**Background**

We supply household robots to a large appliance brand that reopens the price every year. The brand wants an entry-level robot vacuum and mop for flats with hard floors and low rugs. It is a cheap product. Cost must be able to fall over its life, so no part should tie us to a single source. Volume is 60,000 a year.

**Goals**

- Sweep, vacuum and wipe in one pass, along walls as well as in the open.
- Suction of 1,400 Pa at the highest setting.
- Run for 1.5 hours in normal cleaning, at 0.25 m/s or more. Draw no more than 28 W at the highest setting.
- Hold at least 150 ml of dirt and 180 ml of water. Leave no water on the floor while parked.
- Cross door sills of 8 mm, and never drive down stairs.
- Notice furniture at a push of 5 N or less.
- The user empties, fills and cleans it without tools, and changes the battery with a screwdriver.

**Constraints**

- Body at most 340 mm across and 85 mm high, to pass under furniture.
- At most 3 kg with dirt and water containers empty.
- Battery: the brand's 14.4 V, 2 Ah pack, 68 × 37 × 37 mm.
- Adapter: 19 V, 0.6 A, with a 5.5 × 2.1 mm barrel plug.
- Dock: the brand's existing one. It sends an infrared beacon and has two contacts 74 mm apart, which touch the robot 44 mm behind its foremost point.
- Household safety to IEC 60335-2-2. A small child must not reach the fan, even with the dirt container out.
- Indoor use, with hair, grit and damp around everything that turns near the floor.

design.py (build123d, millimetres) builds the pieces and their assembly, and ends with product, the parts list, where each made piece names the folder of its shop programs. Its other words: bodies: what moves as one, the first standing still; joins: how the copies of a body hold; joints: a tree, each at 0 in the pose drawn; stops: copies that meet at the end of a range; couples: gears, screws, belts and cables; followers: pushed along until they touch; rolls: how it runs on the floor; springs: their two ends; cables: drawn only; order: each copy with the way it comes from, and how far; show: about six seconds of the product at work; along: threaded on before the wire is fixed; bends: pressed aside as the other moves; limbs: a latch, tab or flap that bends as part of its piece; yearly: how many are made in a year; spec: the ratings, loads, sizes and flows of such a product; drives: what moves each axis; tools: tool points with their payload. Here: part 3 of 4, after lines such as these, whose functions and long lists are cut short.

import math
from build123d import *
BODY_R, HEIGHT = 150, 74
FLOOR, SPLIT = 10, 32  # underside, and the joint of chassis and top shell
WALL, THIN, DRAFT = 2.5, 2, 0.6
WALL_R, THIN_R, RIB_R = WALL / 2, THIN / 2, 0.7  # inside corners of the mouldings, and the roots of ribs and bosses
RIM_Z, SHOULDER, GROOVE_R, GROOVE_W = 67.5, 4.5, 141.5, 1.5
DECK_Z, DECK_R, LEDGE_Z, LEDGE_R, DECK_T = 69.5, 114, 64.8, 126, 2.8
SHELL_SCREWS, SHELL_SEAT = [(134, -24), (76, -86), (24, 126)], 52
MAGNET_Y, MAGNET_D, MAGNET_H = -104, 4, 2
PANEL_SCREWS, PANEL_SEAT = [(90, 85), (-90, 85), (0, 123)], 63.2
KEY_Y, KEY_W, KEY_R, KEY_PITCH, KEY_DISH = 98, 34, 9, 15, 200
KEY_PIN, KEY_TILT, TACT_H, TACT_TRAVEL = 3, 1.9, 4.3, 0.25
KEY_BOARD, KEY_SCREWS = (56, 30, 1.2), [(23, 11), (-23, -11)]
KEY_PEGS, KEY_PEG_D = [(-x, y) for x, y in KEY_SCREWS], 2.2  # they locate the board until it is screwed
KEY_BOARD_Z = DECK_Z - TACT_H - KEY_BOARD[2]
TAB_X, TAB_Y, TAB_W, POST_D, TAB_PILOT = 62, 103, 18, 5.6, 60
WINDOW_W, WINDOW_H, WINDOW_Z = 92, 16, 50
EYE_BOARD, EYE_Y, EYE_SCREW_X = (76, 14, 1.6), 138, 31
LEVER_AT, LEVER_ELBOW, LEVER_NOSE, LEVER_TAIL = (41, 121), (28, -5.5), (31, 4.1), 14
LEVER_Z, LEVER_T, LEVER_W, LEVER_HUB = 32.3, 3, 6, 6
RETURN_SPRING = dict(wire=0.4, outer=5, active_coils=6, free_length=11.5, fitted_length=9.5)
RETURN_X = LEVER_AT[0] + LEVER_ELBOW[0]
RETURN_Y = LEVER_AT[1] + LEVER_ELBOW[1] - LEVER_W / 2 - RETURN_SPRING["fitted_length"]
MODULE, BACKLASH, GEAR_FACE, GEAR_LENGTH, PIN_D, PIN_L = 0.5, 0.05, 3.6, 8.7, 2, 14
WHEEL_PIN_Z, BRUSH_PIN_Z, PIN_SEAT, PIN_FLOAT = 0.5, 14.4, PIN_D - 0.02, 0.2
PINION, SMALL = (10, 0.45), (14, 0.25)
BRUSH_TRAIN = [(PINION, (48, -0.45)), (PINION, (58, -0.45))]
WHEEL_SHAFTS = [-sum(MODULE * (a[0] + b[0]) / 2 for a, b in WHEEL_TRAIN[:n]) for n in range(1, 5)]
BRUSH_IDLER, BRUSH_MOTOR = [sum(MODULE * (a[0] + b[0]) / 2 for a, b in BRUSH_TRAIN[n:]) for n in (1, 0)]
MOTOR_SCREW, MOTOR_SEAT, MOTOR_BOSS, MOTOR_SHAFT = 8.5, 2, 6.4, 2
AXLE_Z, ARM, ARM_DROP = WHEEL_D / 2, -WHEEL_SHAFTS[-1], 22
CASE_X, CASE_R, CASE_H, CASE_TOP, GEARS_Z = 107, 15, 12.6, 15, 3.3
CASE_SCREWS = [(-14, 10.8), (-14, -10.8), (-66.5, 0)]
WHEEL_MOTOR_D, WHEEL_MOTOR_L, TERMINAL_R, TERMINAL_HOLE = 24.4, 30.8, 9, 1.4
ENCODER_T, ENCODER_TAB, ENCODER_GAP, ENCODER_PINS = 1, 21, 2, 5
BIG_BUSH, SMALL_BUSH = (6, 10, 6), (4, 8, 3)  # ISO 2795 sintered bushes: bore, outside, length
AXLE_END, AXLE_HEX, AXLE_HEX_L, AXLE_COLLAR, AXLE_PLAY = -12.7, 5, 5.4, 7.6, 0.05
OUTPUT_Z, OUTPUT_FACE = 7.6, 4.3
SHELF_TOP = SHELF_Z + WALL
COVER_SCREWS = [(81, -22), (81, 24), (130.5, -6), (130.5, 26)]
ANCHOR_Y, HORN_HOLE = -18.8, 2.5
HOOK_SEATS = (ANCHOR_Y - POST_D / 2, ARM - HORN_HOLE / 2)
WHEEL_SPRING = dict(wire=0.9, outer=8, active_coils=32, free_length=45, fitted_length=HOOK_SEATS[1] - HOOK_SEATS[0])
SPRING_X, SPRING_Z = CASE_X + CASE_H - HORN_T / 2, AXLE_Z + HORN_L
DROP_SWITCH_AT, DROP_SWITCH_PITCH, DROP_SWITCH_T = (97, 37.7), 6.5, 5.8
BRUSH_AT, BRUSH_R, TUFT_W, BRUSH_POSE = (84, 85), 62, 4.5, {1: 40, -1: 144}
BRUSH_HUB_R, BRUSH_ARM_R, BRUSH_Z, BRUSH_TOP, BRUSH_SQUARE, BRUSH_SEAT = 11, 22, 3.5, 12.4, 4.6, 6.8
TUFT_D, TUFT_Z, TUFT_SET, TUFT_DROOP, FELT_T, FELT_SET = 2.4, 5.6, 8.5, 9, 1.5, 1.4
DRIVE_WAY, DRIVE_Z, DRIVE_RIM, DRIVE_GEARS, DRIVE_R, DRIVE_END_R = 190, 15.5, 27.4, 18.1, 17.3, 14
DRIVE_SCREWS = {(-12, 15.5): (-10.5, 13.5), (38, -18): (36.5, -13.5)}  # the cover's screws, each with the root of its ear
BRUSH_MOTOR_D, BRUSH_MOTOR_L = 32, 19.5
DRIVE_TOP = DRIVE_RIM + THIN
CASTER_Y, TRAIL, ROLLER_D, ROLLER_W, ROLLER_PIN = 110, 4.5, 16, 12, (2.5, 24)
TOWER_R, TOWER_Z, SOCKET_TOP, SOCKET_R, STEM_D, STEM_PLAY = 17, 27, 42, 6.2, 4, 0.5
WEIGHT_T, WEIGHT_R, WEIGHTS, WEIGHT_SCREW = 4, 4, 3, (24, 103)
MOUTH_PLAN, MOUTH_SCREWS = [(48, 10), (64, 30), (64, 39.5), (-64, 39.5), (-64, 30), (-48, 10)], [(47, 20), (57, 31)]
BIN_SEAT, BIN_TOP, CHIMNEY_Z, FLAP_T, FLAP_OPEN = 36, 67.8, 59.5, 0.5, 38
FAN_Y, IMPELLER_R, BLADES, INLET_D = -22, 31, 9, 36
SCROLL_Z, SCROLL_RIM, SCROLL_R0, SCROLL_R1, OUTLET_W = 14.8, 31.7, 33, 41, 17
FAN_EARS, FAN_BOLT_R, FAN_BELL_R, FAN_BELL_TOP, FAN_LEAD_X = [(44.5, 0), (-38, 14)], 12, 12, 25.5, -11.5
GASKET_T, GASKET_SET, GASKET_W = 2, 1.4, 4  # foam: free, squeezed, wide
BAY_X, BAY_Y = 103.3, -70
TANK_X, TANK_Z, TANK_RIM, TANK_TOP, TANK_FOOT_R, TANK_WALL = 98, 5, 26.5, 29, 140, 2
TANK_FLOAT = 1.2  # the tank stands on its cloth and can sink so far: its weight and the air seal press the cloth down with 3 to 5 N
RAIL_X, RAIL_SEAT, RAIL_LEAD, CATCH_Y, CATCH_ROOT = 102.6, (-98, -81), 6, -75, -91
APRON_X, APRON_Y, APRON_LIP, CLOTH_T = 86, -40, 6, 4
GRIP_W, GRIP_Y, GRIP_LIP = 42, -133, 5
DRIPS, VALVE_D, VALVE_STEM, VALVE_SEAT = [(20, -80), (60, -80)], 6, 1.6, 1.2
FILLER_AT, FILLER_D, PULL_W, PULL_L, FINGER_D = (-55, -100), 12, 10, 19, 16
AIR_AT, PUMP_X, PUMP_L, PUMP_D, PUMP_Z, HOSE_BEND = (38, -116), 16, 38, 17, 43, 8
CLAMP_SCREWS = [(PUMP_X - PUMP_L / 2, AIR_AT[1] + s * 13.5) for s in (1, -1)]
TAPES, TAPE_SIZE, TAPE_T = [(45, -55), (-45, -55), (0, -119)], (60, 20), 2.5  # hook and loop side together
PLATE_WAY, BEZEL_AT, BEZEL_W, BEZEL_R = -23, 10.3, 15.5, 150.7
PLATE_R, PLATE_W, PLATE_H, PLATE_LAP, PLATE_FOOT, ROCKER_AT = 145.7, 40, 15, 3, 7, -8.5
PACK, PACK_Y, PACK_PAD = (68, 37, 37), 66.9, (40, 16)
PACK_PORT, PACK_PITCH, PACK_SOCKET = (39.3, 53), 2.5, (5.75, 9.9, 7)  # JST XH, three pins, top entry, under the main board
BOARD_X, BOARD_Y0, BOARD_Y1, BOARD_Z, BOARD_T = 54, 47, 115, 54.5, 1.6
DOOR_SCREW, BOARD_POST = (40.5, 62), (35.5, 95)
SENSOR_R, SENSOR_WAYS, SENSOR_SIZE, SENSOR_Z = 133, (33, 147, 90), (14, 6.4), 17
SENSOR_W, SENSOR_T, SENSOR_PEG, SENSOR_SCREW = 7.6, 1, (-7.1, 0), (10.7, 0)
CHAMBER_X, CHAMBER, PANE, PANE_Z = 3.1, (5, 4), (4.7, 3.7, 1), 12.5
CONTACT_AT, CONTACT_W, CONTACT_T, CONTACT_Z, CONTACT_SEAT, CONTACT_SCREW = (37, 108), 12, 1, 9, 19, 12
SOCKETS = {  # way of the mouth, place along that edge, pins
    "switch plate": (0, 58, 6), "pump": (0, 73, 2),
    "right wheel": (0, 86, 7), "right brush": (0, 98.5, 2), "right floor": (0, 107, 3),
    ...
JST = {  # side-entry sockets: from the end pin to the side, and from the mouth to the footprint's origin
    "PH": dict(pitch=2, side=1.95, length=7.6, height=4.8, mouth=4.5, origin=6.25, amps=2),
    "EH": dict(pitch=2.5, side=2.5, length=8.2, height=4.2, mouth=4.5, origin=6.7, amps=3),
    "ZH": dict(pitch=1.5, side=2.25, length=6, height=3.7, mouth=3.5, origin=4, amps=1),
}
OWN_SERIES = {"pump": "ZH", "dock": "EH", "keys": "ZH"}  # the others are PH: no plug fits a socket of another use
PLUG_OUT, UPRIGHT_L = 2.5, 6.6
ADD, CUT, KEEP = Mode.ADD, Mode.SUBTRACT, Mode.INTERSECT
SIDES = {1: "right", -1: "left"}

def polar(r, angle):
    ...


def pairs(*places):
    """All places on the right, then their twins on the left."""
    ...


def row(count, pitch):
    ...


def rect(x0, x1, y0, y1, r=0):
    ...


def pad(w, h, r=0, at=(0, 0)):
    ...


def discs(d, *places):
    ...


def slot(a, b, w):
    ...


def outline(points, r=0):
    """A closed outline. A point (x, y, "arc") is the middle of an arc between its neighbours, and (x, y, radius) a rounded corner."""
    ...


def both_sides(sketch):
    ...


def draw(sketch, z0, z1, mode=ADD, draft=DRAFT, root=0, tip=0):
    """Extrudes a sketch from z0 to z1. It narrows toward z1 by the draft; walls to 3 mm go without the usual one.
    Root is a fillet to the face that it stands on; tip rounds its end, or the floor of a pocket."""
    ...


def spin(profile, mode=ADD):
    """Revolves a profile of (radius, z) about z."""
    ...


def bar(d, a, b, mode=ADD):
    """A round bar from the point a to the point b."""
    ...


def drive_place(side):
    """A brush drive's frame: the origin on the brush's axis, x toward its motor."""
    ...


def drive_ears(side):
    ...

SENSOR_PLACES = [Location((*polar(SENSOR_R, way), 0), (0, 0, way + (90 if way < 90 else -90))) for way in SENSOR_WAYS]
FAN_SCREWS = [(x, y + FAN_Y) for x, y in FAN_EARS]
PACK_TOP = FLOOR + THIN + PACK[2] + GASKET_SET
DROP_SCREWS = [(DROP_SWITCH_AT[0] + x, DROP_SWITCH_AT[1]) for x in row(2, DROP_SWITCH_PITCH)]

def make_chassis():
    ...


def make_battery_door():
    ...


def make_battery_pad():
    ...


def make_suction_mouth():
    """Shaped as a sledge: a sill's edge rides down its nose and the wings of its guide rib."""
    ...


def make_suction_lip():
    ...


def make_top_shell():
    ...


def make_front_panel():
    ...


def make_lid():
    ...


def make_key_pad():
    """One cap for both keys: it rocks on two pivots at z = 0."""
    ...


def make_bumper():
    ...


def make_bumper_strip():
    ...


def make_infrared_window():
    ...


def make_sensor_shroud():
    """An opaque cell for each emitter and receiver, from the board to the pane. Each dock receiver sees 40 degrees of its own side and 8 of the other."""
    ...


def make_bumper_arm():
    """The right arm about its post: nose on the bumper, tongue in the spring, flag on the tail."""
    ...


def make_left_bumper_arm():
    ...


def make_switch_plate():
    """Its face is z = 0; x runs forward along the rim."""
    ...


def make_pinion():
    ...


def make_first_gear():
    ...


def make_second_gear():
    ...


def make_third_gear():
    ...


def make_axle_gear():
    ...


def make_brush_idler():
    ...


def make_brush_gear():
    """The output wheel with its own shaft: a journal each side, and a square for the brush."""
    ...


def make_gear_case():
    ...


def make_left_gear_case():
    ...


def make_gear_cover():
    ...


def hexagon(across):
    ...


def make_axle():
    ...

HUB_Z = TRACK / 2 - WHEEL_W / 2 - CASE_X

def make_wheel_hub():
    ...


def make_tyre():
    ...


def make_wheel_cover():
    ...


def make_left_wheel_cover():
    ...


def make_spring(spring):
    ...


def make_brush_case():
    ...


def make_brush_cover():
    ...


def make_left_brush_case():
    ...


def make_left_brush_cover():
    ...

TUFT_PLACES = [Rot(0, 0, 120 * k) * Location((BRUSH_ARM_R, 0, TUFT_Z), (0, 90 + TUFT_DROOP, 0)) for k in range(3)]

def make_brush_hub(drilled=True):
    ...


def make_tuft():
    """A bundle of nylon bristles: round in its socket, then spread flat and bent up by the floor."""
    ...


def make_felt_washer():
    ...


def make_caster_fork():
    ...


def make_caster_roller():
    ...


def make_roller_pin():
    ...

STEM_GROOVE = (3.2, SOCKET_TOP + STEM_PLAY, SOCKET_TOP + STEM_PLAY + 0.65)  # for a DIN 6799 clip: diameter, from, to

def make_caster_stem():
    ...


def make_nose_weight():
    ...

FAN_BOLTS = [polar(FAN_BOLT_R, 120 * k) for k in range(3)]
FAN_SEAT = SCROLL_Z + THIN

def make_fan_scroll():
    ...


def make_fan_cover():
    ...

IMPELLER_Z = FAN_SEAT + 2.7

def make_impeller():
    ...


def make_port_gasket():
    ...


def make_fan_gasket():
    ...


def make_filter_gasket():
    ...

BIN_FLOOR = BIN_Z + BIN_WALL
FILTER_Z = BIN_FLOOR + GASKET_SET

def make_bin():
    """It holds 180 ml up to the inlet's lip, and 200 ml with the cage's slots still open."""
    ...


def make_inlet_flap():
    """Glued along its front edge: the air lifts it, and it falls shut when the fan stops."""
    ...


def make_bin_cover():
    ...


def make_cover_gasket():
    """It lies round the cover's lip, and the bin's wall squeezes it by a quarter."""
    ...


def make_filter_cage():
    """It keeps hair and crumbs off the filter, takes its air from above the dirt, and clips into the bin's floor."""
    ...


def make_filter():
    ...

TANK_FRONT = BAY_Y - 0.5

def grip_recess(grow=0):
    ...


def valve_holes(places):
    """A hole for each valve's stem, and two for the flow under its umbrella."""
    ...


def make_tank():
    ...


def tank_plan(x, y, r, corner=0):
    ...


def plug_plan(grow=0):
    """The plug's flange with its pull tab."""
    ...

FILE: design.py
def make_tank_top():
    with BuildPart() as top:
        draw(tank_plan(RAIL_X, TANK_FRONT - 0.1, BODY_R - 0.4), TANK_RIM, TANK_TOP)
        draw(tank_plan(TANK_X - TANK_WALL - 0.1, TANK_FRONT - TANK_WALL - 0.1, BODY_R - 0.5 - TANK_WALL, THIN_R), TANK_RIM, TANK_RIM - 1.5)  # tongue that locates it for the weld
        draw(tank_plan(TANK_X - TANK_WALL - 1.4, TANK_FRONT - TANK_WALL - 1.4, BODY_R - 1.8 - TANK_WALL), TANK_RIM - 1.5, TANK_RIM, CUT)
        draw(grip_recess(TANK_WALL + 0.3), TANK_RIM - 1.5, TANK_RIM, CUT)
        draw(grip_recess(-0.5) & discs(2 * BODY_R - 0.8) - discs(2 * BODY_R - 0.8 - 2 * WALL), TANK_RIM, TANK_RIM - GRIP_LIP)  # fingers hook behind this lip
        # the rails end in spring catches with pointed tips
        barb = [(RAIL_X - 1, CATCH_Y - 3.1), (RAIL_X, CATCH_Y - 3.1), (BAY_X + 0.6, CATCH_Y - 2.2), (BAY_X + 0.6, CATCH_Y - 0.8), (RAIL_X, CATCH_Y + 2.3), (RAIL_X - 1, CATCH_Y + 2.3)]
        draw(both_sides(outline(barb)), TANK_RIM, TANK_TOP)
        draw(both_sides(slot((RAIL_X - 3, CATCH_ROOT), (RAIL_X - 3, BAY_Y + 2), 1.5)), TANK_RIM, TANK_TOP, CUT)
        draw(both_sides(outline([(RAIL_X - 1.5, TANK_FRONT + 0.2), (RAIL_X + 1, TANK_FRONT + 0.2), (RAIL_X + 1, CATCH_Y + 2.3), (RAIL_X, CATCH_Y + 2.3)])), TANK_RIM, TANK_TOP, CUT)
        with Locations(FILLER_AT):  # the plug lies sunk, with its tab over a hollow for the fingertip
            hollow = (-PULL_L - 3, 0)
            draw(plug_plan(2.7), TANK_RIM, TANK_RIM - 1.5)
            draw(discs(FINGER_D + 2 * THIN, hollow), TANK_RIM, TANK_RIM - 3.5 - THIN)
            draw(plug_plan(0.7), TANK_TOP, TANK_TOP - 1.5, CUT)
            draw(discs(FINGER_D, hollow), TANK_TOP, TANK_RIM - 3.5, CUT)
            draw(discs(FILLER_D), TANK_TOP - 1.5, TANK_RIM - 1.5, CUT)
        draw(discs(VALVE_D - 0.6, AIR_AT), TANK_TOP, TANK_RIM + VALVE_SEAT, CUT)
        draw(valve_holes([AIR_AT]), TANK_RIM, TANK_TOP, CUT)
        ramp = [(TANK_FRONT + 0.5, TANK_TOP - 2), (TANK_FRONT + 0.5, TANK_TOP), (TANK_FRONT - 4, TANK_TOP)]  # slips under the air seal
        extrude(Plane.YZ * outline(ramp), TANK_X - 2, both=True, mode=CUT)
    return top.part


def make_tank_plug():
    r, seat = FILLER_D / 2 + 0.2, TANK_TOP - 1.5
    with BuildPart() as plug:
        draw(plug_plan(), seat, seat + 1.3)
        spin([(0, seat), (r, seat), (r, seat - 3.4), (r - 0.6, seat - 4), (r - 1.6, seat - 4), (r - 1.7, seat - 0.2), (0, seat - 0.2)])
    return plug.part


def make_tank_valve():
    """An umbrella under its seat at z = 0, and a stem whose bulb is pulled through the wall."""
    r = VALVE_STEM / 2
    with BuildPart() as valve:
        spin([(0, -0.8), (1.2, -0.8), (VALVE_D / 2, -0.3), (VALVE_D / 2, 0), (r, 0), (r, VALVE_SEAT), (r + 0.3, VALVE_SEAT), (r + 0.3, VALVE_SEAT + 0.3), (r - 0.3, VALVE_SEAT + 1.1), (0, VALVE_SEAT + 1.1)])
    return valve.part


def make_air_seal():
    """A silicone grommet in the bay's roof: the hose sticks in it, and its thin skirt follows the tank as that sinks."""
    lip, bead = TANK_TOP - TANK_FLOAT - 0.3, SPLIT - 1.5
    skirt = [(1.2, bead - 0.6), (2.2, bead - 0.6), (4.5, lip), (5, lip), (5, lip + 0.3), (3, bead - 0.6)]
    with BuildPart() as seal:
        spin([*skirt, (5.3, bead - 0.5), (5.3, bead), (4.7, bead), (4.7, SPLIT), (6.5, SPLIT), (6.5, SPLIT + 1.5), (3.6, SPLIT + 1.5),
              (3.5, SPLIT + 3), (1.75, SPLIT + 3), (1.75, SPLIT - 1), (1.2, SPLIT - 1)])
    return seal.part


def cloth_plan():
    r, x = TANK_FOOT_R - 1, APRON_X + 2
    y = -math.sqrt(r**2 - x**2)
    return [(x, y), (x, APRON_Y - 10), (x - 11, APRON_Y + 1), (11 - x, APRON_Y + 1), (-x, APRON_Y - 10), (-x, y), (0, -r, "arc")]


def make_cloth():
    with BuildPart() as cloth:
        draw(outline(cloth_plan(), 12), 0, CLOTH_T, draft=0)
    return cloth.part


def make_hook_tape():
    with BuildPart() as tape:
        draw(pad(*TAPE_SIZE), CLOTH_T, CLOTH_T + TAPE_T)
    return tape.part


def make_pump():
    """Along x, with its outlet nozzle at x = 0."""
    with BuildPart() as pump:
        bar(PUMP_D, (-PUMP_L, 0, 0), (0, 0, 0))
        chamfer(pump.edges().filter_by(GeomType.CIRCLE), 0.8)
        bar(2.6, (0, 0, 0), (6, 0, 0))
        bar(1.4, (-2, 0, 0), (6, 0, 0), CUT)
        with Locations((-PUMP_L - 1, 0, 4), (-PUMP_L - 1, 0, -4)):
            Box(2, 1.5, 0.4)
    return pump.part


def make_pump_clamp():
    x, y = CLAMP_SCREWS[0][0], AIR_AT[1]
    with BuildPart() as clamp:
        bar(PUMP_D + 2 * WALL, (x - 8, y, PUMP_Z), (x + 8, y, PUMP_Z))
        draw(pad(14, 2 * PUMP_D, 0, (x, y)), PUMP_Z, PUMP_Z + PUMP_D, KEEP)
        draw(pad(15, 36, 4, (x, y)), PUMP_Z, PUMP_Z + WALL)
        bar(PUMP_D - 0.06, (x - 8, y, PUMP_Z), (x + 8, y, PUMP_Z), CUT)
        draw(discs(3, *CLAMP_SCREWS), PUMP_Z, PUMP_Z + WALL, CUT)
    return clamp.part


def make_hose():
    x, turn = AIR_AT[0], HOSE_BEND * (1 - math.sqrt(0.5))
    with BuildPart() as hose:
        with BuildLine(Plane.XZ) as way:
            Line((x, SPLIT - 1), (x, PUMP_Z - HOSE_BEND))
            ThreePointArc((x, PUMP_Z - HOSE_BEND), (x - turn, PUMP_Z - turn), (x - HOSE_BEND, PUMP_Z))
            Line((x - HOSE_BEND, PUMP_Z), (PUMP_X + 0.5, PUMP_Z))
        sweep(Pos(x, 0, SPLIT - 1) * (discs(4) - discs(2)), way.line)
    return hose.part


# Sensors, contacts and boards

SENSOR_TOP = SENSOR_Z + 1.2


def sensor_plan():
    return slot((SENSOR_PEG[0] + 1.8, 0), SENSOR_SCREW, SENSOR_W)


def make_sensor_housing():
    """Opaque, with a chamber each for emitter and receiver; the wall between them runs down between their two panes."""
    w, h = SENSOR_SIZE
    with BuildPart() as housing:
        draw(sensor_plan(), SENSOR_TOP, SENSOR_Z, draft=2)
        draw(pad(w - 0.2, h - 0.2, 1), SENSOR_Z, FLOOR + 1.5, draft=1)
        draw(discs(2.5, SENSOR_SCREW), SENSOR_Z, SENSOR_TOP, CUT)
        draw(both_sides(pad(*CHAMBER, 0, (CHAMBER_X, 0))), SENSOR_TOP, PANE_Z, CUT)
        draw(both_sides(pad(PANE[0] - 1, PANE[1] - 0.9, 0, (CHAMBER_X, 0))), PANE_Z, FLOOR + 1.5, CUT)
        draw(discs(1.3, SENSOR_PEG), SENSOR_TOP, SENSOR_TOP + 1.5)
    return housing.part


def make_floor_sensor_pane():
    with BuildPart() as pane:
        draw(pad(*PANE[:2], 0.4), 0, PANE[2])
    return pane.part


CONTACT_LIP, CONTACT_TAB = 4.5, CONTACT_SCREW + 5


def make_dock_contact():
    """A pad under the floor, with a turned-up lip and a tab for its screw and lead."""
    half, t = CONTACT_W / 2 - CONTACT_T / 2, CONTACT_T
    low, high = CONTACT_Z + t / 2, CONTACT_SEAT + t / 2
    with BuildPart() as contact:
        with BuildSketch(Plane.XZ):
            with BuildLine():
                FilletPolyline((-half, CONTACT_Z + CONTACT_LIP), (-half, low), (half, low), (half, high), (CONTACT_TAB, high), radius=1.5 * t)
            trace(line_width=t)
        extrude(amount=CONTACT_W / 2, both=True)
        draw(discs(3, (CONTACT_SCREW, 0)), CONTACT_SEAT - 1, CONTACT_SEAT + 1, CUT)
    return contact.part


BOARD_SCREWS = pairs(DOOR_SCREW, BOARD_POST)
KEY_PADS = [(2.5 - KEY_BOARD[0] / 2, -y) for y in row(4, 2.2)]  # where the cores of the looms are soldered
SENSOR_PADS = [(x, 0) for x in row(3, 1.8)]


def bare_board(plan, thickness, holes):
    with BuildPart() as board:
        draw(plan, 0, thickness)
        for d, places in holes:
            draw(discs(d, *places), 0, thickness, CUT)
    return board.part


def make_main_board():
    return bare_board(rect(-BOARD_X, BOARD_X, BOARD_Y0, BOARD_Y1, 2), BOARD_T, [(3, BOARD_SCREWS)])


def make_key_board():
    return bare_board(pad(*KEY_BOARD[:2], 2), KEY_BOARD[2], [(2.5, KEY_SCREWS + KEY_PEGS)])


def make_bumper_board():
    return bare_board(pad(*EYE_BOARD[:2], 1), EYE_BOARD[2], [(2.5, pairs((EYE_SCREW_X, 0)))])


def make_floor_board():
    return bare_board(sensor_plan(), SENSOR_T, [(1.5, [SENSOR_PEG]), (2.5, [SENSOR_SCREW])])


def make_encoder_board():
    r = WHEEL_MOTOR_D / 2
    x, y = polar(r, 55)
    plan = outline([(x, y), (x, ENCODER_TAB), (-x, ENCODER_TAB), (-x, y), (0, -r, "arc")])
    return bare_board(plan, ENCODER_T, [(MOTOR_BOSS + 0.6, [(0, 0)]), (TERMINAL_HOLE, pairs((TERMINAL_R, 0)))])


# Bought parts


def make_screw(d, length, head, height, point):
    """A pan head screw with a cross recess; point is the length of its tapered tip."""
    with BuildPart() as screw:
        tip = 0.1 * d if point > 1 else 0.38 * d
        spin([(0, -length), (tip, -length), (d / 2, point - length), (d / 2, 0), (head / 2, 0), (head / 2, 0.55 * height), (0.32 * head, height), (0, height)])
        with PolarLocations(0, 2, 0, 180):
            draw(pad(0.55 * head, 0.13 * head), height, 0.4 * height, CUT)
    return screw.part


def make_tapping_screw(d, length):
    return make_screw(d, length, round(1.9 * d, 1), 0.83 * d, 0.8 * d)


def make_flush_screw(d, length):
    """A countersunk thread-forming screw; the top of its head is z = 0."""
    head = round(1.9 * d, 1) / 2
    with BuildPart() as screw:
        spin([(0, -length), (0.1 * d, -length), (d / 2, 0.8 * d - length), (d / 2, d / 2 - head - 0.3), (head, -0.3), (head, 0), (0, 0)])
        with PolarLocations(0, 2, 0, 180):
            draw(pad(head, 0.26 * head), 0, -1.1, CUT)
    return screw.part


def make_ring(bore, outside, length, edge=0):
    with BuildPart() as ring:
        draw(discs(outside), 0, length, draft=0)
        if bore:
            draw(discs(bore), 0, length, CUT, 0)
        if edge:
            chamfer(ring.edges().filter_by(GeomType.CIRCLE), edge)
    return ring.part

def make_clip():
    with BuildPart() as clip:
        add(make_ring(STEM_GROOVE[0], 7, 0.6))
        draw(outline([(0, -1.3), (4, -1.6), (4, 1.6), (0, 1.3)]), 0, 0.6, CUT)
    return clip.part


def make_motor_can(d, length, terminals):
    """Its face is z = 0, with two M3 holes; the can lies below."""
    with BuildPart() as can:
        spin([(0, 1.5), (MOTOR_BOSS / 2, 1.5), (MOTOR_BOSS / 2, 0), (d / 2 - 0.8, 0), (d / 2, -0.8), (d / 2, -length), (MOTOR_BOSS / 2, -length), (MOTOR_BOSS / 2, -length - 1.5), (0, -length - 1.5)])
        draw(discs(1.3, *terminals), -length, -length - 2)
        draw(discs(MOTOR_SHAFT + 0.1), -length - 2, 2, CUT, 0)
        draw(discs(3, (0, MOTOR_SCREW), (0, -MOTOR_SCREW)), 0, -3.5, CUT, 0)
    return can.part


def make_motor_shaft(tail, nose):
    with BuildPart() as shaft:
        draw(discs(MOTOR_SHAFT), -tail, nose, draft=0)
        chamfer(shaft.edges().filter_by(GeomType.CIRCLE), 0.2)
    return shaft.part


def make_fan_stator():
    with BuildPart() as stator:
        spin([(1.55, FAN_SEAT), (16, FAN_SEAT), (16, FAN_SEAT + 2.2), (FAN_BELL_R - 1.8, FAN_SEAT + 2.2), (FAN_BELL_R - 1.8, FAN_BELL_TOP - 1.3), (1.55, FAN_BELL_TOP - 1.3)])
        draw(discs(2, *FAN_BOLTS), FAN_SEAT, FAN_SEAT + 2.2, CUT)
    return stator.part


def make_fan_rotor():
    r, roof = FAN_BELL_R, FAN_BELL_TOP - 1
    with BuildPart() as rotor:
        spin([(0, FAN_SEAT + 0.3), (1.5, FAN_SEAT + 0.3), (1.5, roof), (r - 1.5, roof), (r - 1.5, IMPELLER_Z), (r, IMPELLER_Z), (r, FAN_BELL_TOP), (1.5, FAN_BELL_TOP),
              (1.5, SCROLL_RIM - 1.3), (1.2, SCROLL_RIM - 1), (0, SCROLL_RIM - 1)])
    return rotor.part


def make_battery():
    with BuildPart() as pack:
        Box(*PACK, align=(Align.CENTER, Align.CENTER, Align.MIN))
        fillet(pack.edges().filter_by(Axis.X), 9)
    return pack.part


def make_socket(pins, series="PH", length=None):
    """JST: its mouth is x = 0 and faces +x. With side entry it lies on z = 0, with top entry it stands on its back."""
    size = JST[series]
    end, h, mouth = size["pitch"] * (pins - 1) / 2, size["height"], size["mouth"]
    half = end + size["side"]
    with BuildPart() as socket:
        draw(rect(-(length or size["length"]), 0, -half, half), 0, h, draft=0)
        draw(rect(-mouth, 0, 0.55 - half, half - 0.55), 0.6, h - 0.6, CUT, 0)
        draw(rect(-mouth, 0, 0.2 - end, end - 0.2), h - 1, h, CUT)  # keyway
    return socket.part


def make_plug(pins, series="PH"):
    size = JST[series]
    end, h, mouth = size["pitch"] * (pins - 1) / 2, size["height"], size["mouth"]
    half = end + size["side"]
    with BuildPart() as plug:
        draw(rect(-mouth, 0, 0.52 - half, half - 0.52), 0.58, h - 0.58, draft=0)
        draw(rect(0, PLUG_OUT, 0.05 - half, half - 0.05), 0.3, h - 0.1, draft=0)
        draw(rect(0.5 - mouth, 0, 0.3 - end, end - 0.3), h - 1, h - 0.1)  # key
    return plug.part


def make_battery_socket():
    """JST XH, top entry: it stands on z = 0."""
    w, length, h = PACK_SOCKET
    with BuildPart() as socket:
        draw(pad(w, length), 0, h, draft=0)
        draw(pad(w - 1.6, length - 1.6), 2, h, CUT, 0)
        draw(Sketch([pad(2, 1.5, 0, (w / 2, y)).face() for y in row(2, 2 * PACK_PITCH)]), 3, h, CUT, 0)  # keyways
    return socket.part


def make_battery_plug():
    w, length, h = PACK_SOCKET
    with BuildPart() as plug:
        draw(pad(w - 1.56, length - 1.56), 2, h, draft=0)
        draw(pad(w - 1.2, length - 0.2), h, h + PLUG_OUT + 0.3, draft=0)
        draw(Sketch([pad(1.6, 1.1, 0, (w / 2 - 0.8, y)).face() for y in row(2, 2 * PACK_PITCH)]), 3.3, h, draft=0)  # keys
    return plug.part


def make_light_barrier():
    with BuildPart() as barrier:
        draw(pad(6.2, 13.5), 0, -10.5, draft=0)
        draw(pad(7, 5), -10.5, -3, CUT, 0)
    return barrier.part


def make_jack():
    with BuildPart() as jack:
        spin([(0, -13), (3.25, -13), (3.25, -8), (4, -8), (4, 0), (5, 0), (5, 1), (4.4, 2), (2.85, 2), (2.85, -7), (1, -7), (1, 0.5), (0, 0.5)])
    return jack.part


def make_jack_nut():
    with BuildPart() as nut:
        draw(hexagon(13), 0, 4, draft=0)
        draw(discs(8), 0, 4, CUT, 0)
    return nut.part


ROCKER_TILT, ROCKER_PIVOT = 11, 0.75


def make_rocker_housing():
    with BuildPart() as housing:
        draw(pad(15, 10.5, 1), 0, 1.5)
        draw(pad(13.2, 8.2), 0, -10.5, draft=0)
        extrude(Plane.XZ * both_sides(outline([(6.55, -0.8), (7.3, -2.4), (6.55, -6.8)])), 1.9, both=True)  # snap wedges
        draw(pad(11.2, 6.8), 1.5, -4, CUT, 0)
        bar(1.3, (0, -3.85, ROCKER_PIVOT), (0, 3.85, ROCKER_PIVOT), CUT)
        draw(Sketch([pad(0.8, 2.8, 0, (x, 0)).face() for x in (0, 5)]), -10.5, -16.5, draft=0)
    return housing.part


def make_rocker():
    r, rise = 5.45, 5.45 * math.tan(math.radians(ROCKER_TILT))
    with BuildPart() as rocker:
        with Locations(Location((0, 0, ROCKER_PIVOT), (0, -ROCKER_TILT, 0))):
            add(extrude(Plane.XZ * (discs(2 * r) & outline([(0, 1.05), (r, 1.05 + rise), (r, -2), (-r, -2), (-r, 1.05 + rise)])), 3.25, both=True, mode=Mode.PRIVATE))
            bar(1.2, (0, -3.8, 0), (0, 3.8, 0))
    return rocker.part


DROP_HINGE, DROP_LIFT = (-5.4, 5.3), 12.5


def make_drop_switch():
    mid = DROP_SWITCH_T / 2
    with BuildPart() as case:
        draw(rect(-6.4, 6.4, -1.5, 5, 0.4), -mid, mid, draft=0)
        draw(discs(2, *pairs((DROP_SWITCH_PITCH / 2, 0))), -mid, mid, CUT, 0)
        draw(rect(-2.75, -0.25, 2.2, 5), -0.85, 0.85, CUT)
        draw(discs(1.3, DROP_HINGE), -1.7, 1.7, CUT, 0)
        draw(Sketch([rect(x - 0.25, x + 0.25, -5, -1.5).face() for x in (-5.08, 0, 5.08)]), -0.6, 0.6)
    return case.part


def make_drop_lever():
    with BuildPart() as lever:
        with Locations(Location(DROP_HINGE, DROP_LIFT)):
            draw(Sketch([discs(1.2).face(), rect(0, 10.8, -0.15, 0.15).face()]), -1.6, 1.6, draft=0)
        bar(1.6, (-1.5, 4, 0), (-1.5, 6.06, 0))
    return lever.part


def make_tact_switch():
    with BuildPart() as body:
        draw(pad(6, 6), 0, 3.5, draft=0)
        draw(Sketch([pad(9, 0.7, 0, (0, y)).face() for y in (-2.25, 2.25)]), 0, 0.3)
        draw(discs(3.7), 3.5, 2.2, CUT)
    return body.part


def make_tact_button():
    with BuildPart() as button:
        draw(discs(3.5), 2.7, TACT_H)
    return button.part


# Places

OVER = Rot(180, 0, 0)
ARMS = {s: Location(Plane((s * CASE_X, ARM, AXLE_Z), x_dir=(0, 1, 0), z_dir=(s, 0, 0))) for s in SIDES}
AXLES = {s: ARMS[s] * Pos(-ARM, 0, 0) for s in SIDES}
ENCODERS = {s: ARMS[s] * Pos(0, 0, -WHEEL_MOTOR_L) * Rot(0, 0, 90 + 90 * s) * OVER for s in SIDES}
DROP_SWITCHES = {s: Location((s * DROP_SWITCH_AT[0], DROP_SWITCH_AT[1], SHELF_TOP + DROP_SWITCH_T / 2), (0, 90 - 90 * s, 0)) for s in SIDES}
DRIVES = {s: drive_place(s) for s in SIDES}
BRUSH_TURNS = {s: BRUSH_POSE[s] - 90 - s * (DRIVE_WAY - 90) for s in SIDES}
IDLER_TURNS = {s: -turn * BRUSH_TRAIN[1][1][0] / PINION[0] for s, turn in BRUSH_TURNS.items()}
ROTOR_TURNS = {s: -turn * BRUSH_TRAIN[0][1][0] / PINION[0] for s, turn in IDLER_TURNS.items()}
BRUSHES = {s: DRIVES[s] * Rot(0, 0, BRUSH_TURNS[s]) for s in SIDES}
BRUSH_MOTORS = {s: DRIVES[s] * Pos(BRUSH_MOTOR, 0, DRIVE_TOP) * OVER for s in SIDES}
BRUSH_TERMINALS = [(-11, 5), (-11, -5)]
FAN = Pos(0, FAN_Y, 0)
ROLLER = Location((0, CASTER_Y - TRAIL, ROLLER_D / 2), (0, 90, 0))
PLATE = Location(Plane((*polar(PLATE_R, PLATE_WAY), SPLIT + PLATE_H / 2), x_dir=polar(1, PLATE_WAY + 90), z_dir=polar(1, PLATE_WAY)))
ROCKER, JACK = PLATE * Pos(ROCKER_AT, 0, 0), PLATE * Pos(BEZEL_AT, 0, 0)
FLOOR_BOARDS = [place * Pos(0, 0, SENSOR_TOP + SENSOR_T) * OVER for place in SENSOR_PLACES]
EYES = Location((0, EYE_Y - EYE_BOARD[2], WINDOW_Z), (-90, 0, 0))
KEYS = [Pos(0, KEY_Y + s * KEY_PITCH / 2, DECK_Z - TACT_H) for s in SIDES]
CONTACTS = {s: Location((s * CONTACT_AT[0], CONTACT_AT[1], 0), (0, 0, 90 - 90 * s)) for s in SIDES}
BARRIERS = pairs((LEVER_AT[0], LEVER_AT[1] - LEVER_TAIL))
PORTS = {name: Location((*{0: (BOARD_X, at), 180: (-BOARD_X, at), 90: (at, BOARD_Y1)}[way], BOARD_Z + BOARD_T), (0, 0, way)) for name, (way, at, _) in SOCKETS.items()}
ENCODER_PORT = Location((0, ENCODER_TAB, ENCODER_T), (0, 0, 90))
BUMPER_PORT = Location((0, EYE_Y - EYE_BOARD[2] - UPRIGHT_L, WINDOW_Z - JST["PH"]["height"] / 2), (0, 0, -90))
BATTERY_PORT = Pos(*PACK_PORT, BOARD_Z) * OVER
LEVER_TOP, WASHER = LEVER_Z + LEVER_HUB + 0.3, (3.2, 9, 0.8)


def ports(pins):
    """The main board's PH sockets with so many pins."""
    return [PORTS[name] for name in SOCKETS if SOCKETS[name][2] == pins and name not in OWN_SERIES]


def at(places, z, turn=Location()):
    return [Pos(x, y, z) * turn for x, y in places]


if __name__ == "__main__":
    gear_cover, pinion, axle, wheel_hub, tyre = make_gear_cover(), make_pinion(), make_axle(), make_wheel_hub(), make_tyre()
    first_gear, second_gear, third_gear, axle_gear = make_first_gear(), make_second_gear(), make_third_gear(), make_axle_gear()
    brush_idler, brush_gear, brush_hub, tuft, felt_washer = make_brush_idler(), make_brush_gear(), make_brush_hub(), make_tuft(), make_felt_washer()
    wheel_motor, wheel_shaft = make_motor_can(WHEEL_MOTOR_D, WHEEL_MOTOR_L, pairs((TERMINAL_R, 0))), make_motor_shaft(WHEEL_MOTOR_L + 5.8, 7.3)
    brush_motor, brush_shaft = make_motor_can(BRUSH_MOTOR_D, BRUSH_MOTOR_L, BRUSH_TERMINALS), make_motor_shaft(BRUSH_MOTOR_L + 1, 6.8)
    encoder_board, encoder_magnet, drop_switch, drop_lever = make_encoder_board(), make_ring(MOTOR_SHAFT - 0.03, 14, 2.5), make_drop_switch(), make_drop_lever()
    big_bush, small_bush, gear_pin = make_ring(*BIG_BUSH, 0.3), make_ring(*SMALL_BUSH, 0.2), make_ring(0, PIN_D, PIN_L, 0.2)
    wheel_spring, return_spring, nose_weight, hook_tape = make_spring(WHEEL_SPRING), make_spring(RETURN_SPRING), make_nose_weight(), make_hook_tape()
    sensor_housing, floor_board, dock_contact, light_barrier = make_sensor_housing(), make_floor_board(), make_dock_contact(), make_light_barrier()
    tact_switch, tact_button, magnet, washer = make_tact_switch(), make_tact_button(), make_ring(0, MAGNET_D, MAGNET_H, 0.15), make_ring(*WASHER)
    socket, plug = ({pins: make(pins) for pins in range(2, 9)} for make in (make_socket, make_plug))
    own_socket, own_plug = ({name: make(SOCKETS[name][2], series) for name, series in OWN_SERIES.items()} for make in (make_socket, make_plug))
    screw, long_screw, weight_screw = (make_tapping_screw(2.6, length) for length in (8, 13, 19))
    switch_screw, small_screw, cover_screw, shell_screw = (make_tapping_screw(*size) for size in ((2, 10), (2.2, 6.5), (2.2, 9.5), (2.9, 9.5)))
    flush_screw, sensor_pane, tank_valve = make_flush_screw(2.6, 8), make_floor_sensor_pane(), make_tank_valve()
    motor_screw, hub_screw, fan_screw = make_screw(3, 5, 5.6, 2.4, 0.4), make_screw(2.5, 6, 5, 2.1, 0.3), make_screw(2, 4, 4, 1.6, 0.25)
    assembly = Compound(children=[
        Location() * make_chassis(),  # Chassis-1
        Location() * make_top_shell(),  # Top shell-1
        Location() * make_front_panel(),  # Front panel-1
        Location() * make_lid(),  # Lid-1
        Pos(0, KEY_Y, DECK_Z) * make_key_pad(),  # Key pad-1
        Pos(0, KEY_Y, KEY_BOARD_Z) * make_key_board(),  # Key board-1
        *[place * tact_switch for place in KEYS],  # Key switch
        *[place * tact_button for place in KEYS],  # Key button
        *[Pos(0, MAGNET_Y, z) * magnet for z in (DECK_Z, DECK_Z - MAGNET_H - 0.2)],  # Lid magnet
        Location() * make_bumper(),  # Bumper-1
        Location() * make_bumper_strip(),  # Bumper strip-1
        Location() * make_infrared_window(),  # Infrared window-1
        EYES * make_bumper_board(),  # Bumper board-1
        EYES * Pos(0, 0, EYE_BOARD[2]) * make_sensor_shroud(),  # Sensor shroud-1
        BUMPER_PORT * make_socket(8, length=UPRIGHT_L),  # Bumper socket-1
        Pos(*LEVER_AT, LEVER_Z) * make_bumper_arm(),  # Right bumper arm-1
        Pos(-LEVER_AT[0], LEVER_AT[1], LEVER_Z) * make_left_bumper_arm(),  # Left bumper arm-1
        *[place * return_spring for place in at(pairs((RETURN_X, RETURN_Y)), LEVER_Z + LEVER_T / 2, Rot(-90, 0, 0))],  # Bumper spring
        ARMS[1] * make_gear_case(),  # Right gear case-1
        ARMS[-1] * make_left_gear_case(),  # Left gear case-1
        *[arm * gear_cover for arm in ARMS.values()],  # Gear cover
        *[arm * wheel_motor for arm in ARMS.values()],  # Wheel motor
        *[arm * wheel_shaft for arm in ARMS.values()],  # Wheel motor shaft
        *[arm * Pos(0, 0, GEARS_Z - 0.2) * pinion for arm in ARMS.values()],  # Pinion
        *[arm * Pos(WHEEL_SHAFTS[0], 0, GEARS_Z) * first_gear for arm in ARMS.values()],  # First gear
        *[arm * Pos(WHEEL_SHAFTS[1], 0, GEARS_Z + GEAR_LENGTH) * OVER * second_gear for arm in ARMS.values()],  # Second gear
        *[arm * Pos(WHEEL_SHAFTS[2], 0, GEARS_Z) * third_gear for arm in ARMS.values()],  # Third gear
        *[place * Pos(0, 0, OUTPUT_Z) * axle_gear for place in AXLES.values()],  # Axle gear
        *[arm * Pos(x, 0, WHEEL_PIN_Z) * gear_pin for arm in ARMS.values() for x in WHEEL_SHAFTS[:3]],  # Gear pin
        *[place * axle for place in AXLES.values()],  # Axle
        *[place * Pos(0, 0, GEARS_Z - 0.3 - BIG_BUSH[2]) * big_bush for place in AXLES.values()],  # Inner bush
        *[place * Pos(0, 0, CASE_H - 0.4) * small_bush for place in AXLES.values()],  # Outer bush
        *[place * Pos(0, 0, HUB_Z) * wheel_hub for place in AXLES.values()],  # Wheel hub
        *[place * Pos(0, 0, HUB_Z) * tyre for place in AXLES.values()],  # Tyre
        *[place * encoder_board for place in ENCODERS.values()],  # Encoder board
        *[place * Pos(0, 0, ENCODER_T + ENCODER_GAP) * encoder_magnet for place in ENCODERS.values()],  # Encoder magnet
        Location() * make_wheel_cover(),  # Right wheel cover-1
        Location() * make_left_wheel_cover(),  # Left wheel cover-1
        *[place * wheel_spring for place in at(pairs((SPRING_X, HOOK_SEATS[0])), SPRING_Z, Rot(-90, 0, 0))],  # Wheel spring
        *[place * drop_switch for place in DROP_SWITCHES.values()],  # Drop switch
        *[place * drop_lever for place in DROP_SWITCHES.values()],  # Drop switch lever
        DRIVES[1] * make_brush_case(),  # Right brush case-1
        DRIVES[-1] * make_left_brush_case(),  # Left brush case-1
        DRIVES[1] * make_brush_cover(),  # Right brush cover-1
        DRIVES[-1] * make_left_brush_cover(),  # Left brush cover-1
        *[place * brush_motor for place in BRUSH_MOTORS.values()],  # Brush motor
        *[place * brush_shaft for place in BRUSH_MOTORS.values()],  # Brush motor shaft
        *[BRUSH_MOTORS[s] * Pos(0, 0, THIN + 0.6) * Rot(0, 0, -ROTOR_TURNS[s]) * pinion for s in SIDES],  # Pinion
        *[DRIVES[s] * Pos(BRUSH_IDLER, 0, DRIVE_GEARS + GEAR_LENGTH) * Rot(0, 0, IDLER_TURNS[s]) * OVER * brush_idler for s in SIDES],  # Brush idler
        *[drive * Pos(BRUSH_IDLER, 0, BRUSH_PIN_Z) * gear_pin for drive in DRIVES.values()],  # Gear pin
        *[place * brush_gear for place in BRUSHES.values()],  # Brush gear
        *[drive * Pos(0, 0, BRUSH_TOP + FELT_SET - FELT_T) * felt_washer for drive in DRIVES.values()],  # Felt washer
        *[place * brush_hub for place in BRUSHES.values()],  # Brush hub
        *[brush * place * tuft for brush in BRUSHES.values() for place in TUFT_PLACES],  # Tuft
        Pos(0, CASTER_Y, 0) * make_caster_fork(),  # Caster fork-1
        Pos(0, CASTER_Y, 0) * make_caster_stem(),  # Caster stem-1
        *[Pos(0, CASTER_Y, z) * small_bush for z in (TOWER_Z, SOCKET_TOP - SMALL_BUSH[2])],  # Caster bush
        Pos(0, CASTER_Y, STEM_GROOVE[1]) * make_clip(),  # Caster clip-1
        ROLLER * make_caster_roller(),  # Caster roller-1
        ROLLER * make_roller_pin(),  # Roller pin-1
        *[Pos(0, 0, TOWER_Z + WALL + k * WEIGHT_T) * nose_weight for k in range(WEIGHTS)],  # Nose weight
        Location() * make_suction_mouth(),  # Suction mouth-1
        Location() * make_suction_lip(),  # Suction lip-1
        FAN * make_fan_scroll(),  # Fan scroll-1
        FAN * make_fan_cover(),  # Fan cover-1
        FAN * make_impeller(),  # Impeller-1
        FAN * make_fan_stator(),  # Fan stator-1
        FAN * make_fan_rotor(),  # Fan rotor-1
        Pos(0, 0, BIN_SEAT) * make_port_gasket(),  # Port gasket-1
        Pos(0, FAN_Y, BIN_SEAT) * make_fan_gasket(),  # Fan gasket-1
        Location() * make_bin(),  # Bin-1
        Location() * make_bin_cover(),  # Bin cover-1
        Pos(0, 0, BIN_TOP - GASKET_T) * make_cover_gasket(),  # Cover gasket-1
        Pos(0, 0, CHIMNEY_Z) * make_inlet_flap(),  # Inlet flap-1
        FAN * make_filter_cage(),  # Filter cage-1
        Pos(0, FAN_Y, BIN_FLOOR) * make_filter_gasket(),  # Filter gasket-1
        Pos(0, FAN_Y, FILTER_Z) * make_filter(),  # Filter-1
        Location() * make_tank(),  # Tank-1
        Location() * make_tank_top(),  # Tank top-1
        Pos(*FILLER_AT) * make_tank_plug(),  # Tank plug-1
        *[place * tank_valve for place in at(pairs(*DRIPS), TANK_Z + TANK_WALL - VALVE_SEAT) + at([AIR_AT], TANK_RIM)],  # Tank valve
        Location() * make_cloth(),  # Cloth-1
        *[place * hook_tape for place in at(TAPES, 0)],  # Hook and loop tape
        Pos(PUMP_X, AIR_AT[1], PUMP_Z) * make_pump(),  # Pump-1
        Location() * make_pump_clamp(),  # Pump clamp-1
        Pos(0, AIR_AT[1], 0) * make_hose(),  # Hose-1
        Pos(*AIR_AT) * make_air_seal(),  # Air seal-1
        Pos(0, PACK_Y, FLOOR + THIN) * make_battery(),  # Battery-1
        Pos(0, PACK_Y, PACK_TOP - GASKET_T) * make_battery_pad(),  # Battery pad-1
        BATTERY_PORT * make_battery_socket(),  # Battery socket-1
        BATTERY_PORT * make_battery_plug(),  # Battery plug-1
        Location() * make_battery_door(),  # Battery door-1
        Pos(0, 0, BOARD_Z) * make_main_board(),  # Main board-1
        *[place * light_barrier for place in at(BARRIERS, BOARD_Z)],  # Light barrier
        *[place * socket[2] for place in ports(2)],  # Two-pin socket
        *[place * socket[3] for place in ports(3)],  # Three-pin socket
        *[place * socket[4] for place in ports(4)],  # Four-pin socket
        *[place * ENCODER_PORT * socket[ENCODER_PINS] for place in ENCODERS.values()],  # Five-pin socket
        *[place * socket[6] for place in ports(6)],  # Six-pin socket
        *[place * socket[7] for place in ports(7)],  # Seven-pin socket
        *[place * socket[8] for place in ports(8)],  # Eight-pin socket
        PORTS["pump"] * own_socket["pump"],  # Pump socket-1
        PORTS["dock"] * own_socket["dock"],  # Dock socket-1
        PORTS["keys"] * own_socket["keys"],  # Keys socket-1
        *[place * plug[2] for place in ports(2)],  # Two-pin plug
        *[place * plug[3] for place in ports(3)],  # Three-pin plug
        *[place * plug[4] for place in ports(4)],  # Four-pin plug
        *[place * ENCODER_PORT * plug[ENCODER_PINS] for place in ENCODERS.values()],  # Five-pin plug
        *[place * plug[6] for place in ports(6)],  # Six-pin plug
        *[place * plug[7] for place in ports(7)],  # Seven-pin plug
        *[place * plug[8] for place in [*ports(8), BUMPER_PORT]],  # Eight-pin plug
        PORTS["pump"] * own_plug["pump"],  # Pump plug-1
        PORTS["dock"] * own_plug["dock"],  # Dock plug-1
        PORTS["keys"] * own_plug["keys"],  # Keys plug-1
        *[place * sensor_housing for place in SENSOR_PLACES],  # Floor sensor housing
        *[place * Pos(s * CHAMBER_X, 0, PANE_Z) * sensor_pane for place in SENSOR_PLACES for s in SIDES],  # Floor sensor pane
        *[place * floor_board for place in FLOOR_BOARDS],  # Floor sensor board
        *[place * dock_contact for place in CONTACTS.values()],  # Dock contact
        PLATE * make_switch_plate(),  # Switch plate-1
        ROCKER * make_rocker_housing(),  # Power switch-1
        ROCKER * make_rocker(),  # Power switch rocker-1
        JACK * make_jack(),  # Charging socket-1
        JACK * Pos(0, 0, -THIN) * OVER * make_jack_nut(),  # Socket nut-1
        *[place * shell_screw for place in at(pairs(*SHELL_SCREWS), SHELL_SEAT - WALL, OVER)],  # Shell screw
        *[place * screw for place in at(PANEL_SCREWS, PANEL_SEAT - 2.2, OVER)],  # Panel screw
        *[place * screw for place in at(pairs(*COVER_SCREWS), AXLE_Z + WALL)],  # Wheel cover screw
        *[place * screw for place in at(FAN_SCREWS, SCROLL_RIM)],  # Fan screw
        *[place * screw for place in at(CLAMP_SCREWS, PUMP_Z + WALL)],  # Pump screw
        *[place * screw for place in at(BOARD_SCREWS, BOARD_Z + BOARD_T)],  # Board screw
        *[place * flush_screw for place in at(pairs(DOOR_SCREW), FLOOR, OVER)],  # Door screw
        *[place * flush_screw for place in at(pairs(*MOUTH_SCREWS), FLOOR - WALL, OVER)],  # Mouth screw
        *[place * long_screw for place in at(drive_ears(1) + drive_ears(-1), DRIVE_TOP)],  # Brush drive screw
        *[DRIVES[s] * Pos(x, s * y, DRIVE_TOP) * small_screw for s in SIDES for x, y in DRIVE_SCREWS],  # Brush cover screw
        *[place * weight_screw for place in at(pairs(WEIGHT_SCREW), TOWER_Z + WALL + WEIGHTS * WEIGHT_T)],  # Weight screw
        *[place * Pos(CONTACT_SCREW, 0, CONTACT_SEAT + CONTACT_T) * screw for place in CONTACTS.values()],  # Contact screw
        *[place * Pos(*SENSOR_SCREW, SENSOR_TOP + SENSOR_T) * small_screw for place in SENSOR_PLACES],  # Sensor screw
        *[place * switch_screw for place in at(pairs(*DROP_SCREWS), SHELF_TOP + DROP_SWITCH_T)],  # Drop switch screw
        *[place * washer for z, post in ((RIM_Z + 0.3, (TAB_X, TAB_Y)), (LEVER_TOP, LEVER_AT), (SPRING_Z + 1.5, (SPRING_X, ANCHOR_Y))) for place in at(pairs(post), z)],  # Post washer
        *[place * screw for z, post in ((RIM_Z + 0.3, (TAB_X, TAB_Y)), (LEVER_TOP, LEVER_AT), (SPRING_Z + 1.5, (SPRING_X, ANCHOR_Y))) for place in at(pairs(post), z + WASHER[2])],  # Post screw
        *[arm * place * cover_screw for arm in ARMS.values() for place in at(CASE_SCREWS, CASE_TOP)],  # Gear cover screw
        *[Pos(0, KEY_Y, 0) * place * small_screw for place in at(KEY_SCREWS, KEY_BOARD_Z, OVER)],  # Key board screw
        *[EYES * place * small_screw for place in at(pairs((EYE_SCREW_X, 0)), 0, OVER)],  # Bumper board screw
        *[place * small_screw for place in at(pairs(BRUSH_AT), BRUSH_SEAT - 1.4, OVER)],  # Brush screw
        *[arm * Pos(0, s * MOTOR_SCREW, MOTOR_SEAT) * motor_screw for arm in ARMS.values() for s in SIDES],  # Motor screw
        *[motor * Pos(0, s * MOTOR_SCREW, MOTOR_SEAT) * motor_screw for motor in BRUSH_MOTORS.values() for s in SIDES],  # Motor screw
        *[place * Pos(0, 0, HUB_Z + 2.2) * OVER * hub_screw for place in AXLES.values()],  # Hub screw
        *[FAN * place * fan_screw for place in at(FAN_BOLTS, SCROLL_Z, OVER)],  # Fan motor screw
    ])


# The product

BLACK, MATT, GLOSS, WHITE = "#1b1b1c plastic", "#323233 plastic", "#141415 plastic", "white plastic"
RED, DARK = "#c0281e", "#202020"
CORE_D, CORES, COLOURS = 0.9, ((0.5, RED), (-0.5, DARK)), (RED, "#d8b020", "#2f9048", "#2a58b8", "#d8d8d8", "#8a5a2c", "#d87820", DARK)
UP, DOWN, AHEAD, BACK = (0, 0, 1), (0, 0, -1), (0, 1, 0), (0, -1, 0)


def made(name, material, finish, **more):
    return {name: {"folder": name.lower().replace(" ", "_"), "material": material, "finish": finish, **more}}


def bought(name, what, material, finish, grams, **more):
    return {name: {"bought": what, "material": material, "finish": finish, "grams": grams, **more}}


def copies(name, *numbers):
    return [f"{name}-{n}" for n in numbers]


def every(name, count):
    return copies(name, *range(1, count + 1))


def point(place, x=0, y=0, z=0):
    return tuple((place * Pos(x, y, z)).position)


def way_of(place, x=0, y=0, z=1):
    return tuple(Vector(point(place, x, y, z)) - place.position)


def put(names, way=UP, travel=60, **more):
    return {"put": [names] if isinstance(names, str) else names, "from": way, "travel": travel, **more}


def first(*names):
    return {"put": list(names)}


def tapped(d, pitch, places, z0, z1):
    return [{"male": False, "d": d, "pitch": pitch, "from": [x, y, z0], "to": [x, y, z1]} for x, y in places]


def hinge(name, on, where, axis, **more):
    return {"name": name, "type": "hinge", "on": on, "moves": name, "at": where, "axis": axis, **more}


def slide(name, on, where, axis, travel, **more):
    return {"name": name, "type": "slide", "on": on, "moves": name, "at": where, "axis": axis, "range": [0, travel], **more}


def lead(d, colour, corners, end="frame", carried=0):
    """A cable through corners, each rounded to 3.3 diameters or more. The body at its end carries the last few corners."""
    corners = [Vector(c) for c in corners]
    legs = [b - a for a, b in zip(corners, corners[1:])]
    through = [["frame", tuple(corners[0]), tuple(legs[0].normalized())]]
    for k, (corner, before, after) in enumerate(zip(corners[1:], legs, legs[1:]), 1):
        reach = min(max(3.5 * d * math.tan(math.radians(before.get_angle(after)) / 2), 3), 0.9 * before.length, 0.9 * after.length)
        body = end if k >= len(legs) - carried else "frame"
        through += [[body, tuple(corner + leg.normalized() * way * reach), tuple(leg.normalized())] for way, leg in ((-1, before), (1, after))]
    return {"d": d, "finish": f"{colour} plastic", "through": through + [[end, tuple(corners[-1]), tuple(legs[-1].normalized())]]}


def out_of(port, reach, pin=0, series="PH"):
    """The back of a plug, at a pin counted from its middle, and a point straight out from it."""
    return [point(port, PLUG_OUT + run, pin * JST[series]["pitch"], JST[series]["height"] / 2) for run in (0, reach)]


def loom(name, reach, corners, spread, ends, d=CORE_D, **more):
    """One core from each pin of a plug to its pad. At the corners the cores lie side by side, spread apart."""
    ways = [[*out_of(PORTS[name], reach + d * k, k, OWN_SERIES.get(name, "PH")), *[Vector(c) + Vector(spread) * d * k for c in corners], *end] for k, end in zip(row(len(ends), 1), ends)]
    return [lead(d, colour, way, **more) for colour, way in zip(COLOURS, ways)]


WHEEL_MOTOR = "brushed DC motor 370, 12 V, 5600 rpm, 2.5 mN m, 0.25 A, shaft knurled at both ends"
BRUSH_MOTOR_NAME = "brushed DC motor 500, 12 V, 5000 rpm, 1.5 mN m, 0.12 A, knurled shaft"
FAN_MOTOR = "brushless fan motor 24 mm with driver, two ball bearings and knurled shaft, 14.4 V 16 W, 15000 rpm"
DROP_SWITCH, TACT_SWITCH = "hinge-lever microswitch D2F-01L, 30 V 0.1 A", "tactile switch 6 x 6 x 4.3, surface mount, 1.6 N"
ROCKER_SWITCH = "rectangular rocker switch 15 x 10.5, cut-out 13.5 x 8.5, 1-pole, 3 A"
MOTOR_THREADS = tapped(3, 0.5, [(0, MOTOR_SCREW), (0, -MOTOR_SCREW)], 0, -3.5)
PIN_WORDS = {2: "Two", 3: "Three", 4: "Four", 5: "Five", 6: "Six", 7: "Seven", 8: "Eight"}
SOCKET_COPIES = {kind: [name for pins, word in PIN_WORDS.items() for name in every(f"{word}-pin {kind}", len(ports(pins)))] + [f"{name.title()} {kind}-1" for name in OWN_SERIES]
                 for kind in ("socket", "plug")}
SOCKET_PLACES = [place for pins in PIN_WORDS for place in ports(pins)] + [PORTS[name] for name in OWN_SERIES]

pieces = {}
for name in ("Chassis", "Battery door", "Suction mouth", "Switch plate", "Gear cover", "Wheel hub", "Fan scroll", "Fan cover", "Impeller", "Pump clamp", "Floor sensor housing", "Sensor shroud"):
    pieces |= made(name, "ABS", BLACK)
for side in ("Right", "Left"):
    for name, material in (("gear case", "ABS"), ("wheel cover", "ABS"), ("brush case", "PA6"), ("brush cover", "PA6")):
        pieces |= made(f"{side} {name}", material, BLACK)
    pieces |= made(f"{side} bumper arm", "acetal (POM)", BLACK)  # filled with carbon black, so that its flag stops infrared
for name, finish in (("Top shell", GLOSS), ("Bumper", GLOSS), ("Front panel", MATT), ("Lid", MATT), ("Key pad", "#222223 plastic"), ("Filter cage", "grey plastic")):
    pieces |= made(name, "ABS", finish)
for name in ("Bin", "Bin cover", "Tank", "Tank top"):  # the clear grade, MABS
    pieces |= made(name, "ABS", "clear")

for name, material in (("Pinion", "acetal (POM)"), ("First gear", "PA6"), ("Second gear", "acetal (POM)"), ("Third gear", "PA6"), ("Axle gear", "acetal (POM)"),
                       ("Brush idler", "PA6"), ("Brush gear", "acetal (POM)"), ("Caster roller", "PA6")):
    pieces |= made(name, material, WHITE)
for name in ("Main board", "Key board", "Bumper board", "Encoder board", "Floor sensor board"):
    pieces |= made(name, "FR4", "green")
for name, material, finish in (
    ("Caster fork", "acetal (POM)", BLACK), ("Brush hub", "PP", BLACK), ("Infrared window", "PC", "#120a0c plastic"), ("Floor sensor pane", "PC", "#120a0c plastic"),
    ("Bumper strip", "rubber EPDM", "black rubber"), ("Tyre", "rubber NR", "black rubber"), ("Suction lip", "TPE", "grey rubber"), ("Tank plug", "silicone", "grey rubber"),
    ("Air seal", "silicone", "grey rubber"), ("Port gasket", "foam", "black foam"), ("Fan gasket", "foam", "black foam"), ("Felt washer", "felt", "grey felt"),
    ("Cover gasket", "foam", "black foam"), ("Inlet flap", "rubber NR", "black rubber"),
    ("Filter gasket", "foam", "black foam"), ("Battery pad", "foam", "black foam"), ("Roller pin", "cold-heading steel C10C", "zinc steel"),
    ("Cloth", "fabric", "#5aa7dc fabric"), ("Wheel spring", "stainless steel 304", "stainless steel"), ("Bumper spring", "stainless steel 304", "stainless steel"),
    ("Caster stem", "cold-heading steel C10C", "zinc steel"), ("Nose weight", "mild steel S235", "zinc steel"), ("Dock contact", "brass C260", "nickel"),
):
    pieces |= made(name, material, finish)
pieces |= made("Axle", "cold-heading steel C10C", "zinc steel", threads=tapped(2.5, 0.45, [(0, 0)], AXLE_END, AXLE_END + 6))
for entry in (
    bought("Wheel motor", WHEEL_MOTOR, "steel", "zinc steel", 59, threads=MOTOR_THREADS),
    bought("Wheel motor shaft", WHEEL_MOTOR, "steel", "steel", 1.1),
    bought("Brush motor", BRUSH_MOTOR_NAME, "steel", "zinc steel", 46, threads=MOTOR_THREADS),
    bought("Brush motor shaft", BRUSH_MOTOR_NAME, "steel", "steel", 0.7),
    bought("Fan stator", FAN_MOTOR, "steel", "steel", 26, threads=tapped(2, 0.4, FAN_BOLTS, FAN_SEAT, FAN_SEAT + 2.2)),
    bought("Fan rotor", FAN_MOTOR, "steel", "zinc steel", 9),
    bought("Pump", "micro diaphragm air pump 5 V 0.6 W, 0.3 l/min", "steel", "zinc steel", 22),
    bought("Hose", "silicone hose 2 x 4", "silicone", "clear", 0.4, tube=4),
    bought("Battery", "lithium-ion pack 4S1P 18650, 14.4 V 2 Ah, with protection board and thermistor", "lithium cells", "blue plastic", 195),
    bought("Filter", "pleated HEPA air filter cartridge 66 x 36 x 23, class E11", "filter paper", "white paper", 14),
    bought("Tank valve", "silicone umbrella check valve 6 mm, opens at 2 kPa", "silicone", "grey rubber", 0.03),  # ten times the water's head: only the pump opens it
    bought("Tuft", "tuft of nylon bristles 0.15 with its anchor staple", "PA6", "#8d8b8c plastic", 0.2, flexible=True),
    bought("Hook and loop tape", "hook and loop tape 20 wide, hook side self-adhesive", "PA6", "black fabric", 0.6),
    bought("Encoder magnet", "push-on multipole encoder ring 14 x 2 x 2.5, rubber-bonded ferrite", "ferrite", "dark grey", 1.4),
    bought("Inner bush", "sintered bronze bush 6 x 10 x 6", "sintered bronze", "bronze", 2),
    *[bought(name, "sintered bronze bush 4 x 8 x 3", "sintered bronze", "bronze", 0.8) for name in ("Outer bush", "Caster bush")],
    bought("Light barrier", "slotted photo interrupter ITR9608", "PC", "black plastic", 0.8),
    bought("Drop switch", DROP_SWITCH, "pbt", "black plastic", 0.5),
    bought("Drop switch lever", DROP_SWITCH, "stainless steel 301", "stainless steel", 0.1),
    bought("Key switch", TACT_SWITCH, "pa6", "black plastic", 0.25),
    bought("Key button", TACT_SWITCH, "pom", "grey plastic", 0.03),
    bought("Power switch", ROCKER_SWITCH, "pa66", "black plastic", 1.4),
    bought("Power switch rocker", ROCKER_SWITCH, "pa66", "black plastic", 0.5),
    *[bought(f"{word}-pin {kind}", f"JST PH {pins}-pin {kind}, 2 A", "pa66", WHITE, 0.08 * pins) for pins, word in PIN_WORDS.items() for kind in ("socket", "plug")],
    *[bought(f"{name.title()} {kind}", f"JST {series} {SOCKETS[name][2]}-pin {kind}, {JST[series]['amps']} A", "pa66", WHITE, 0.08 * SOCKETS[name][2])
      for name, series in OWN_SERIES.items() for kind in ("socket", "plug")],
    *[bought(f"Battery {kind}", f"JST XH 3-pin {kind}, 3 A", "pa66", WHITE, 0.35) for kind in ("socket", "plug")],
    bought("Bumper socket", "JST PH 8-pin socket, top entry, surface mount, 2 A", "pa66", WHITE, 0.7),
    *[bought(name, "countersunk thread-forming screw for plastics 2.6 x 8, cross recess", "steel", "zinc steel", 0.3,
             threads=[{"male": True, "d": 2.6, "pitch": -0.9, "from": [0, 0, -1.5], "to": [0, 0, -8]}]) for name in ("Door screw", "Mouth screw")],
    bought("Post washer", "large washer ISO 7093, 3.2 x 9 x 0.8", "steel", "zinc steel", 0.35),
):
    pieces |= entry
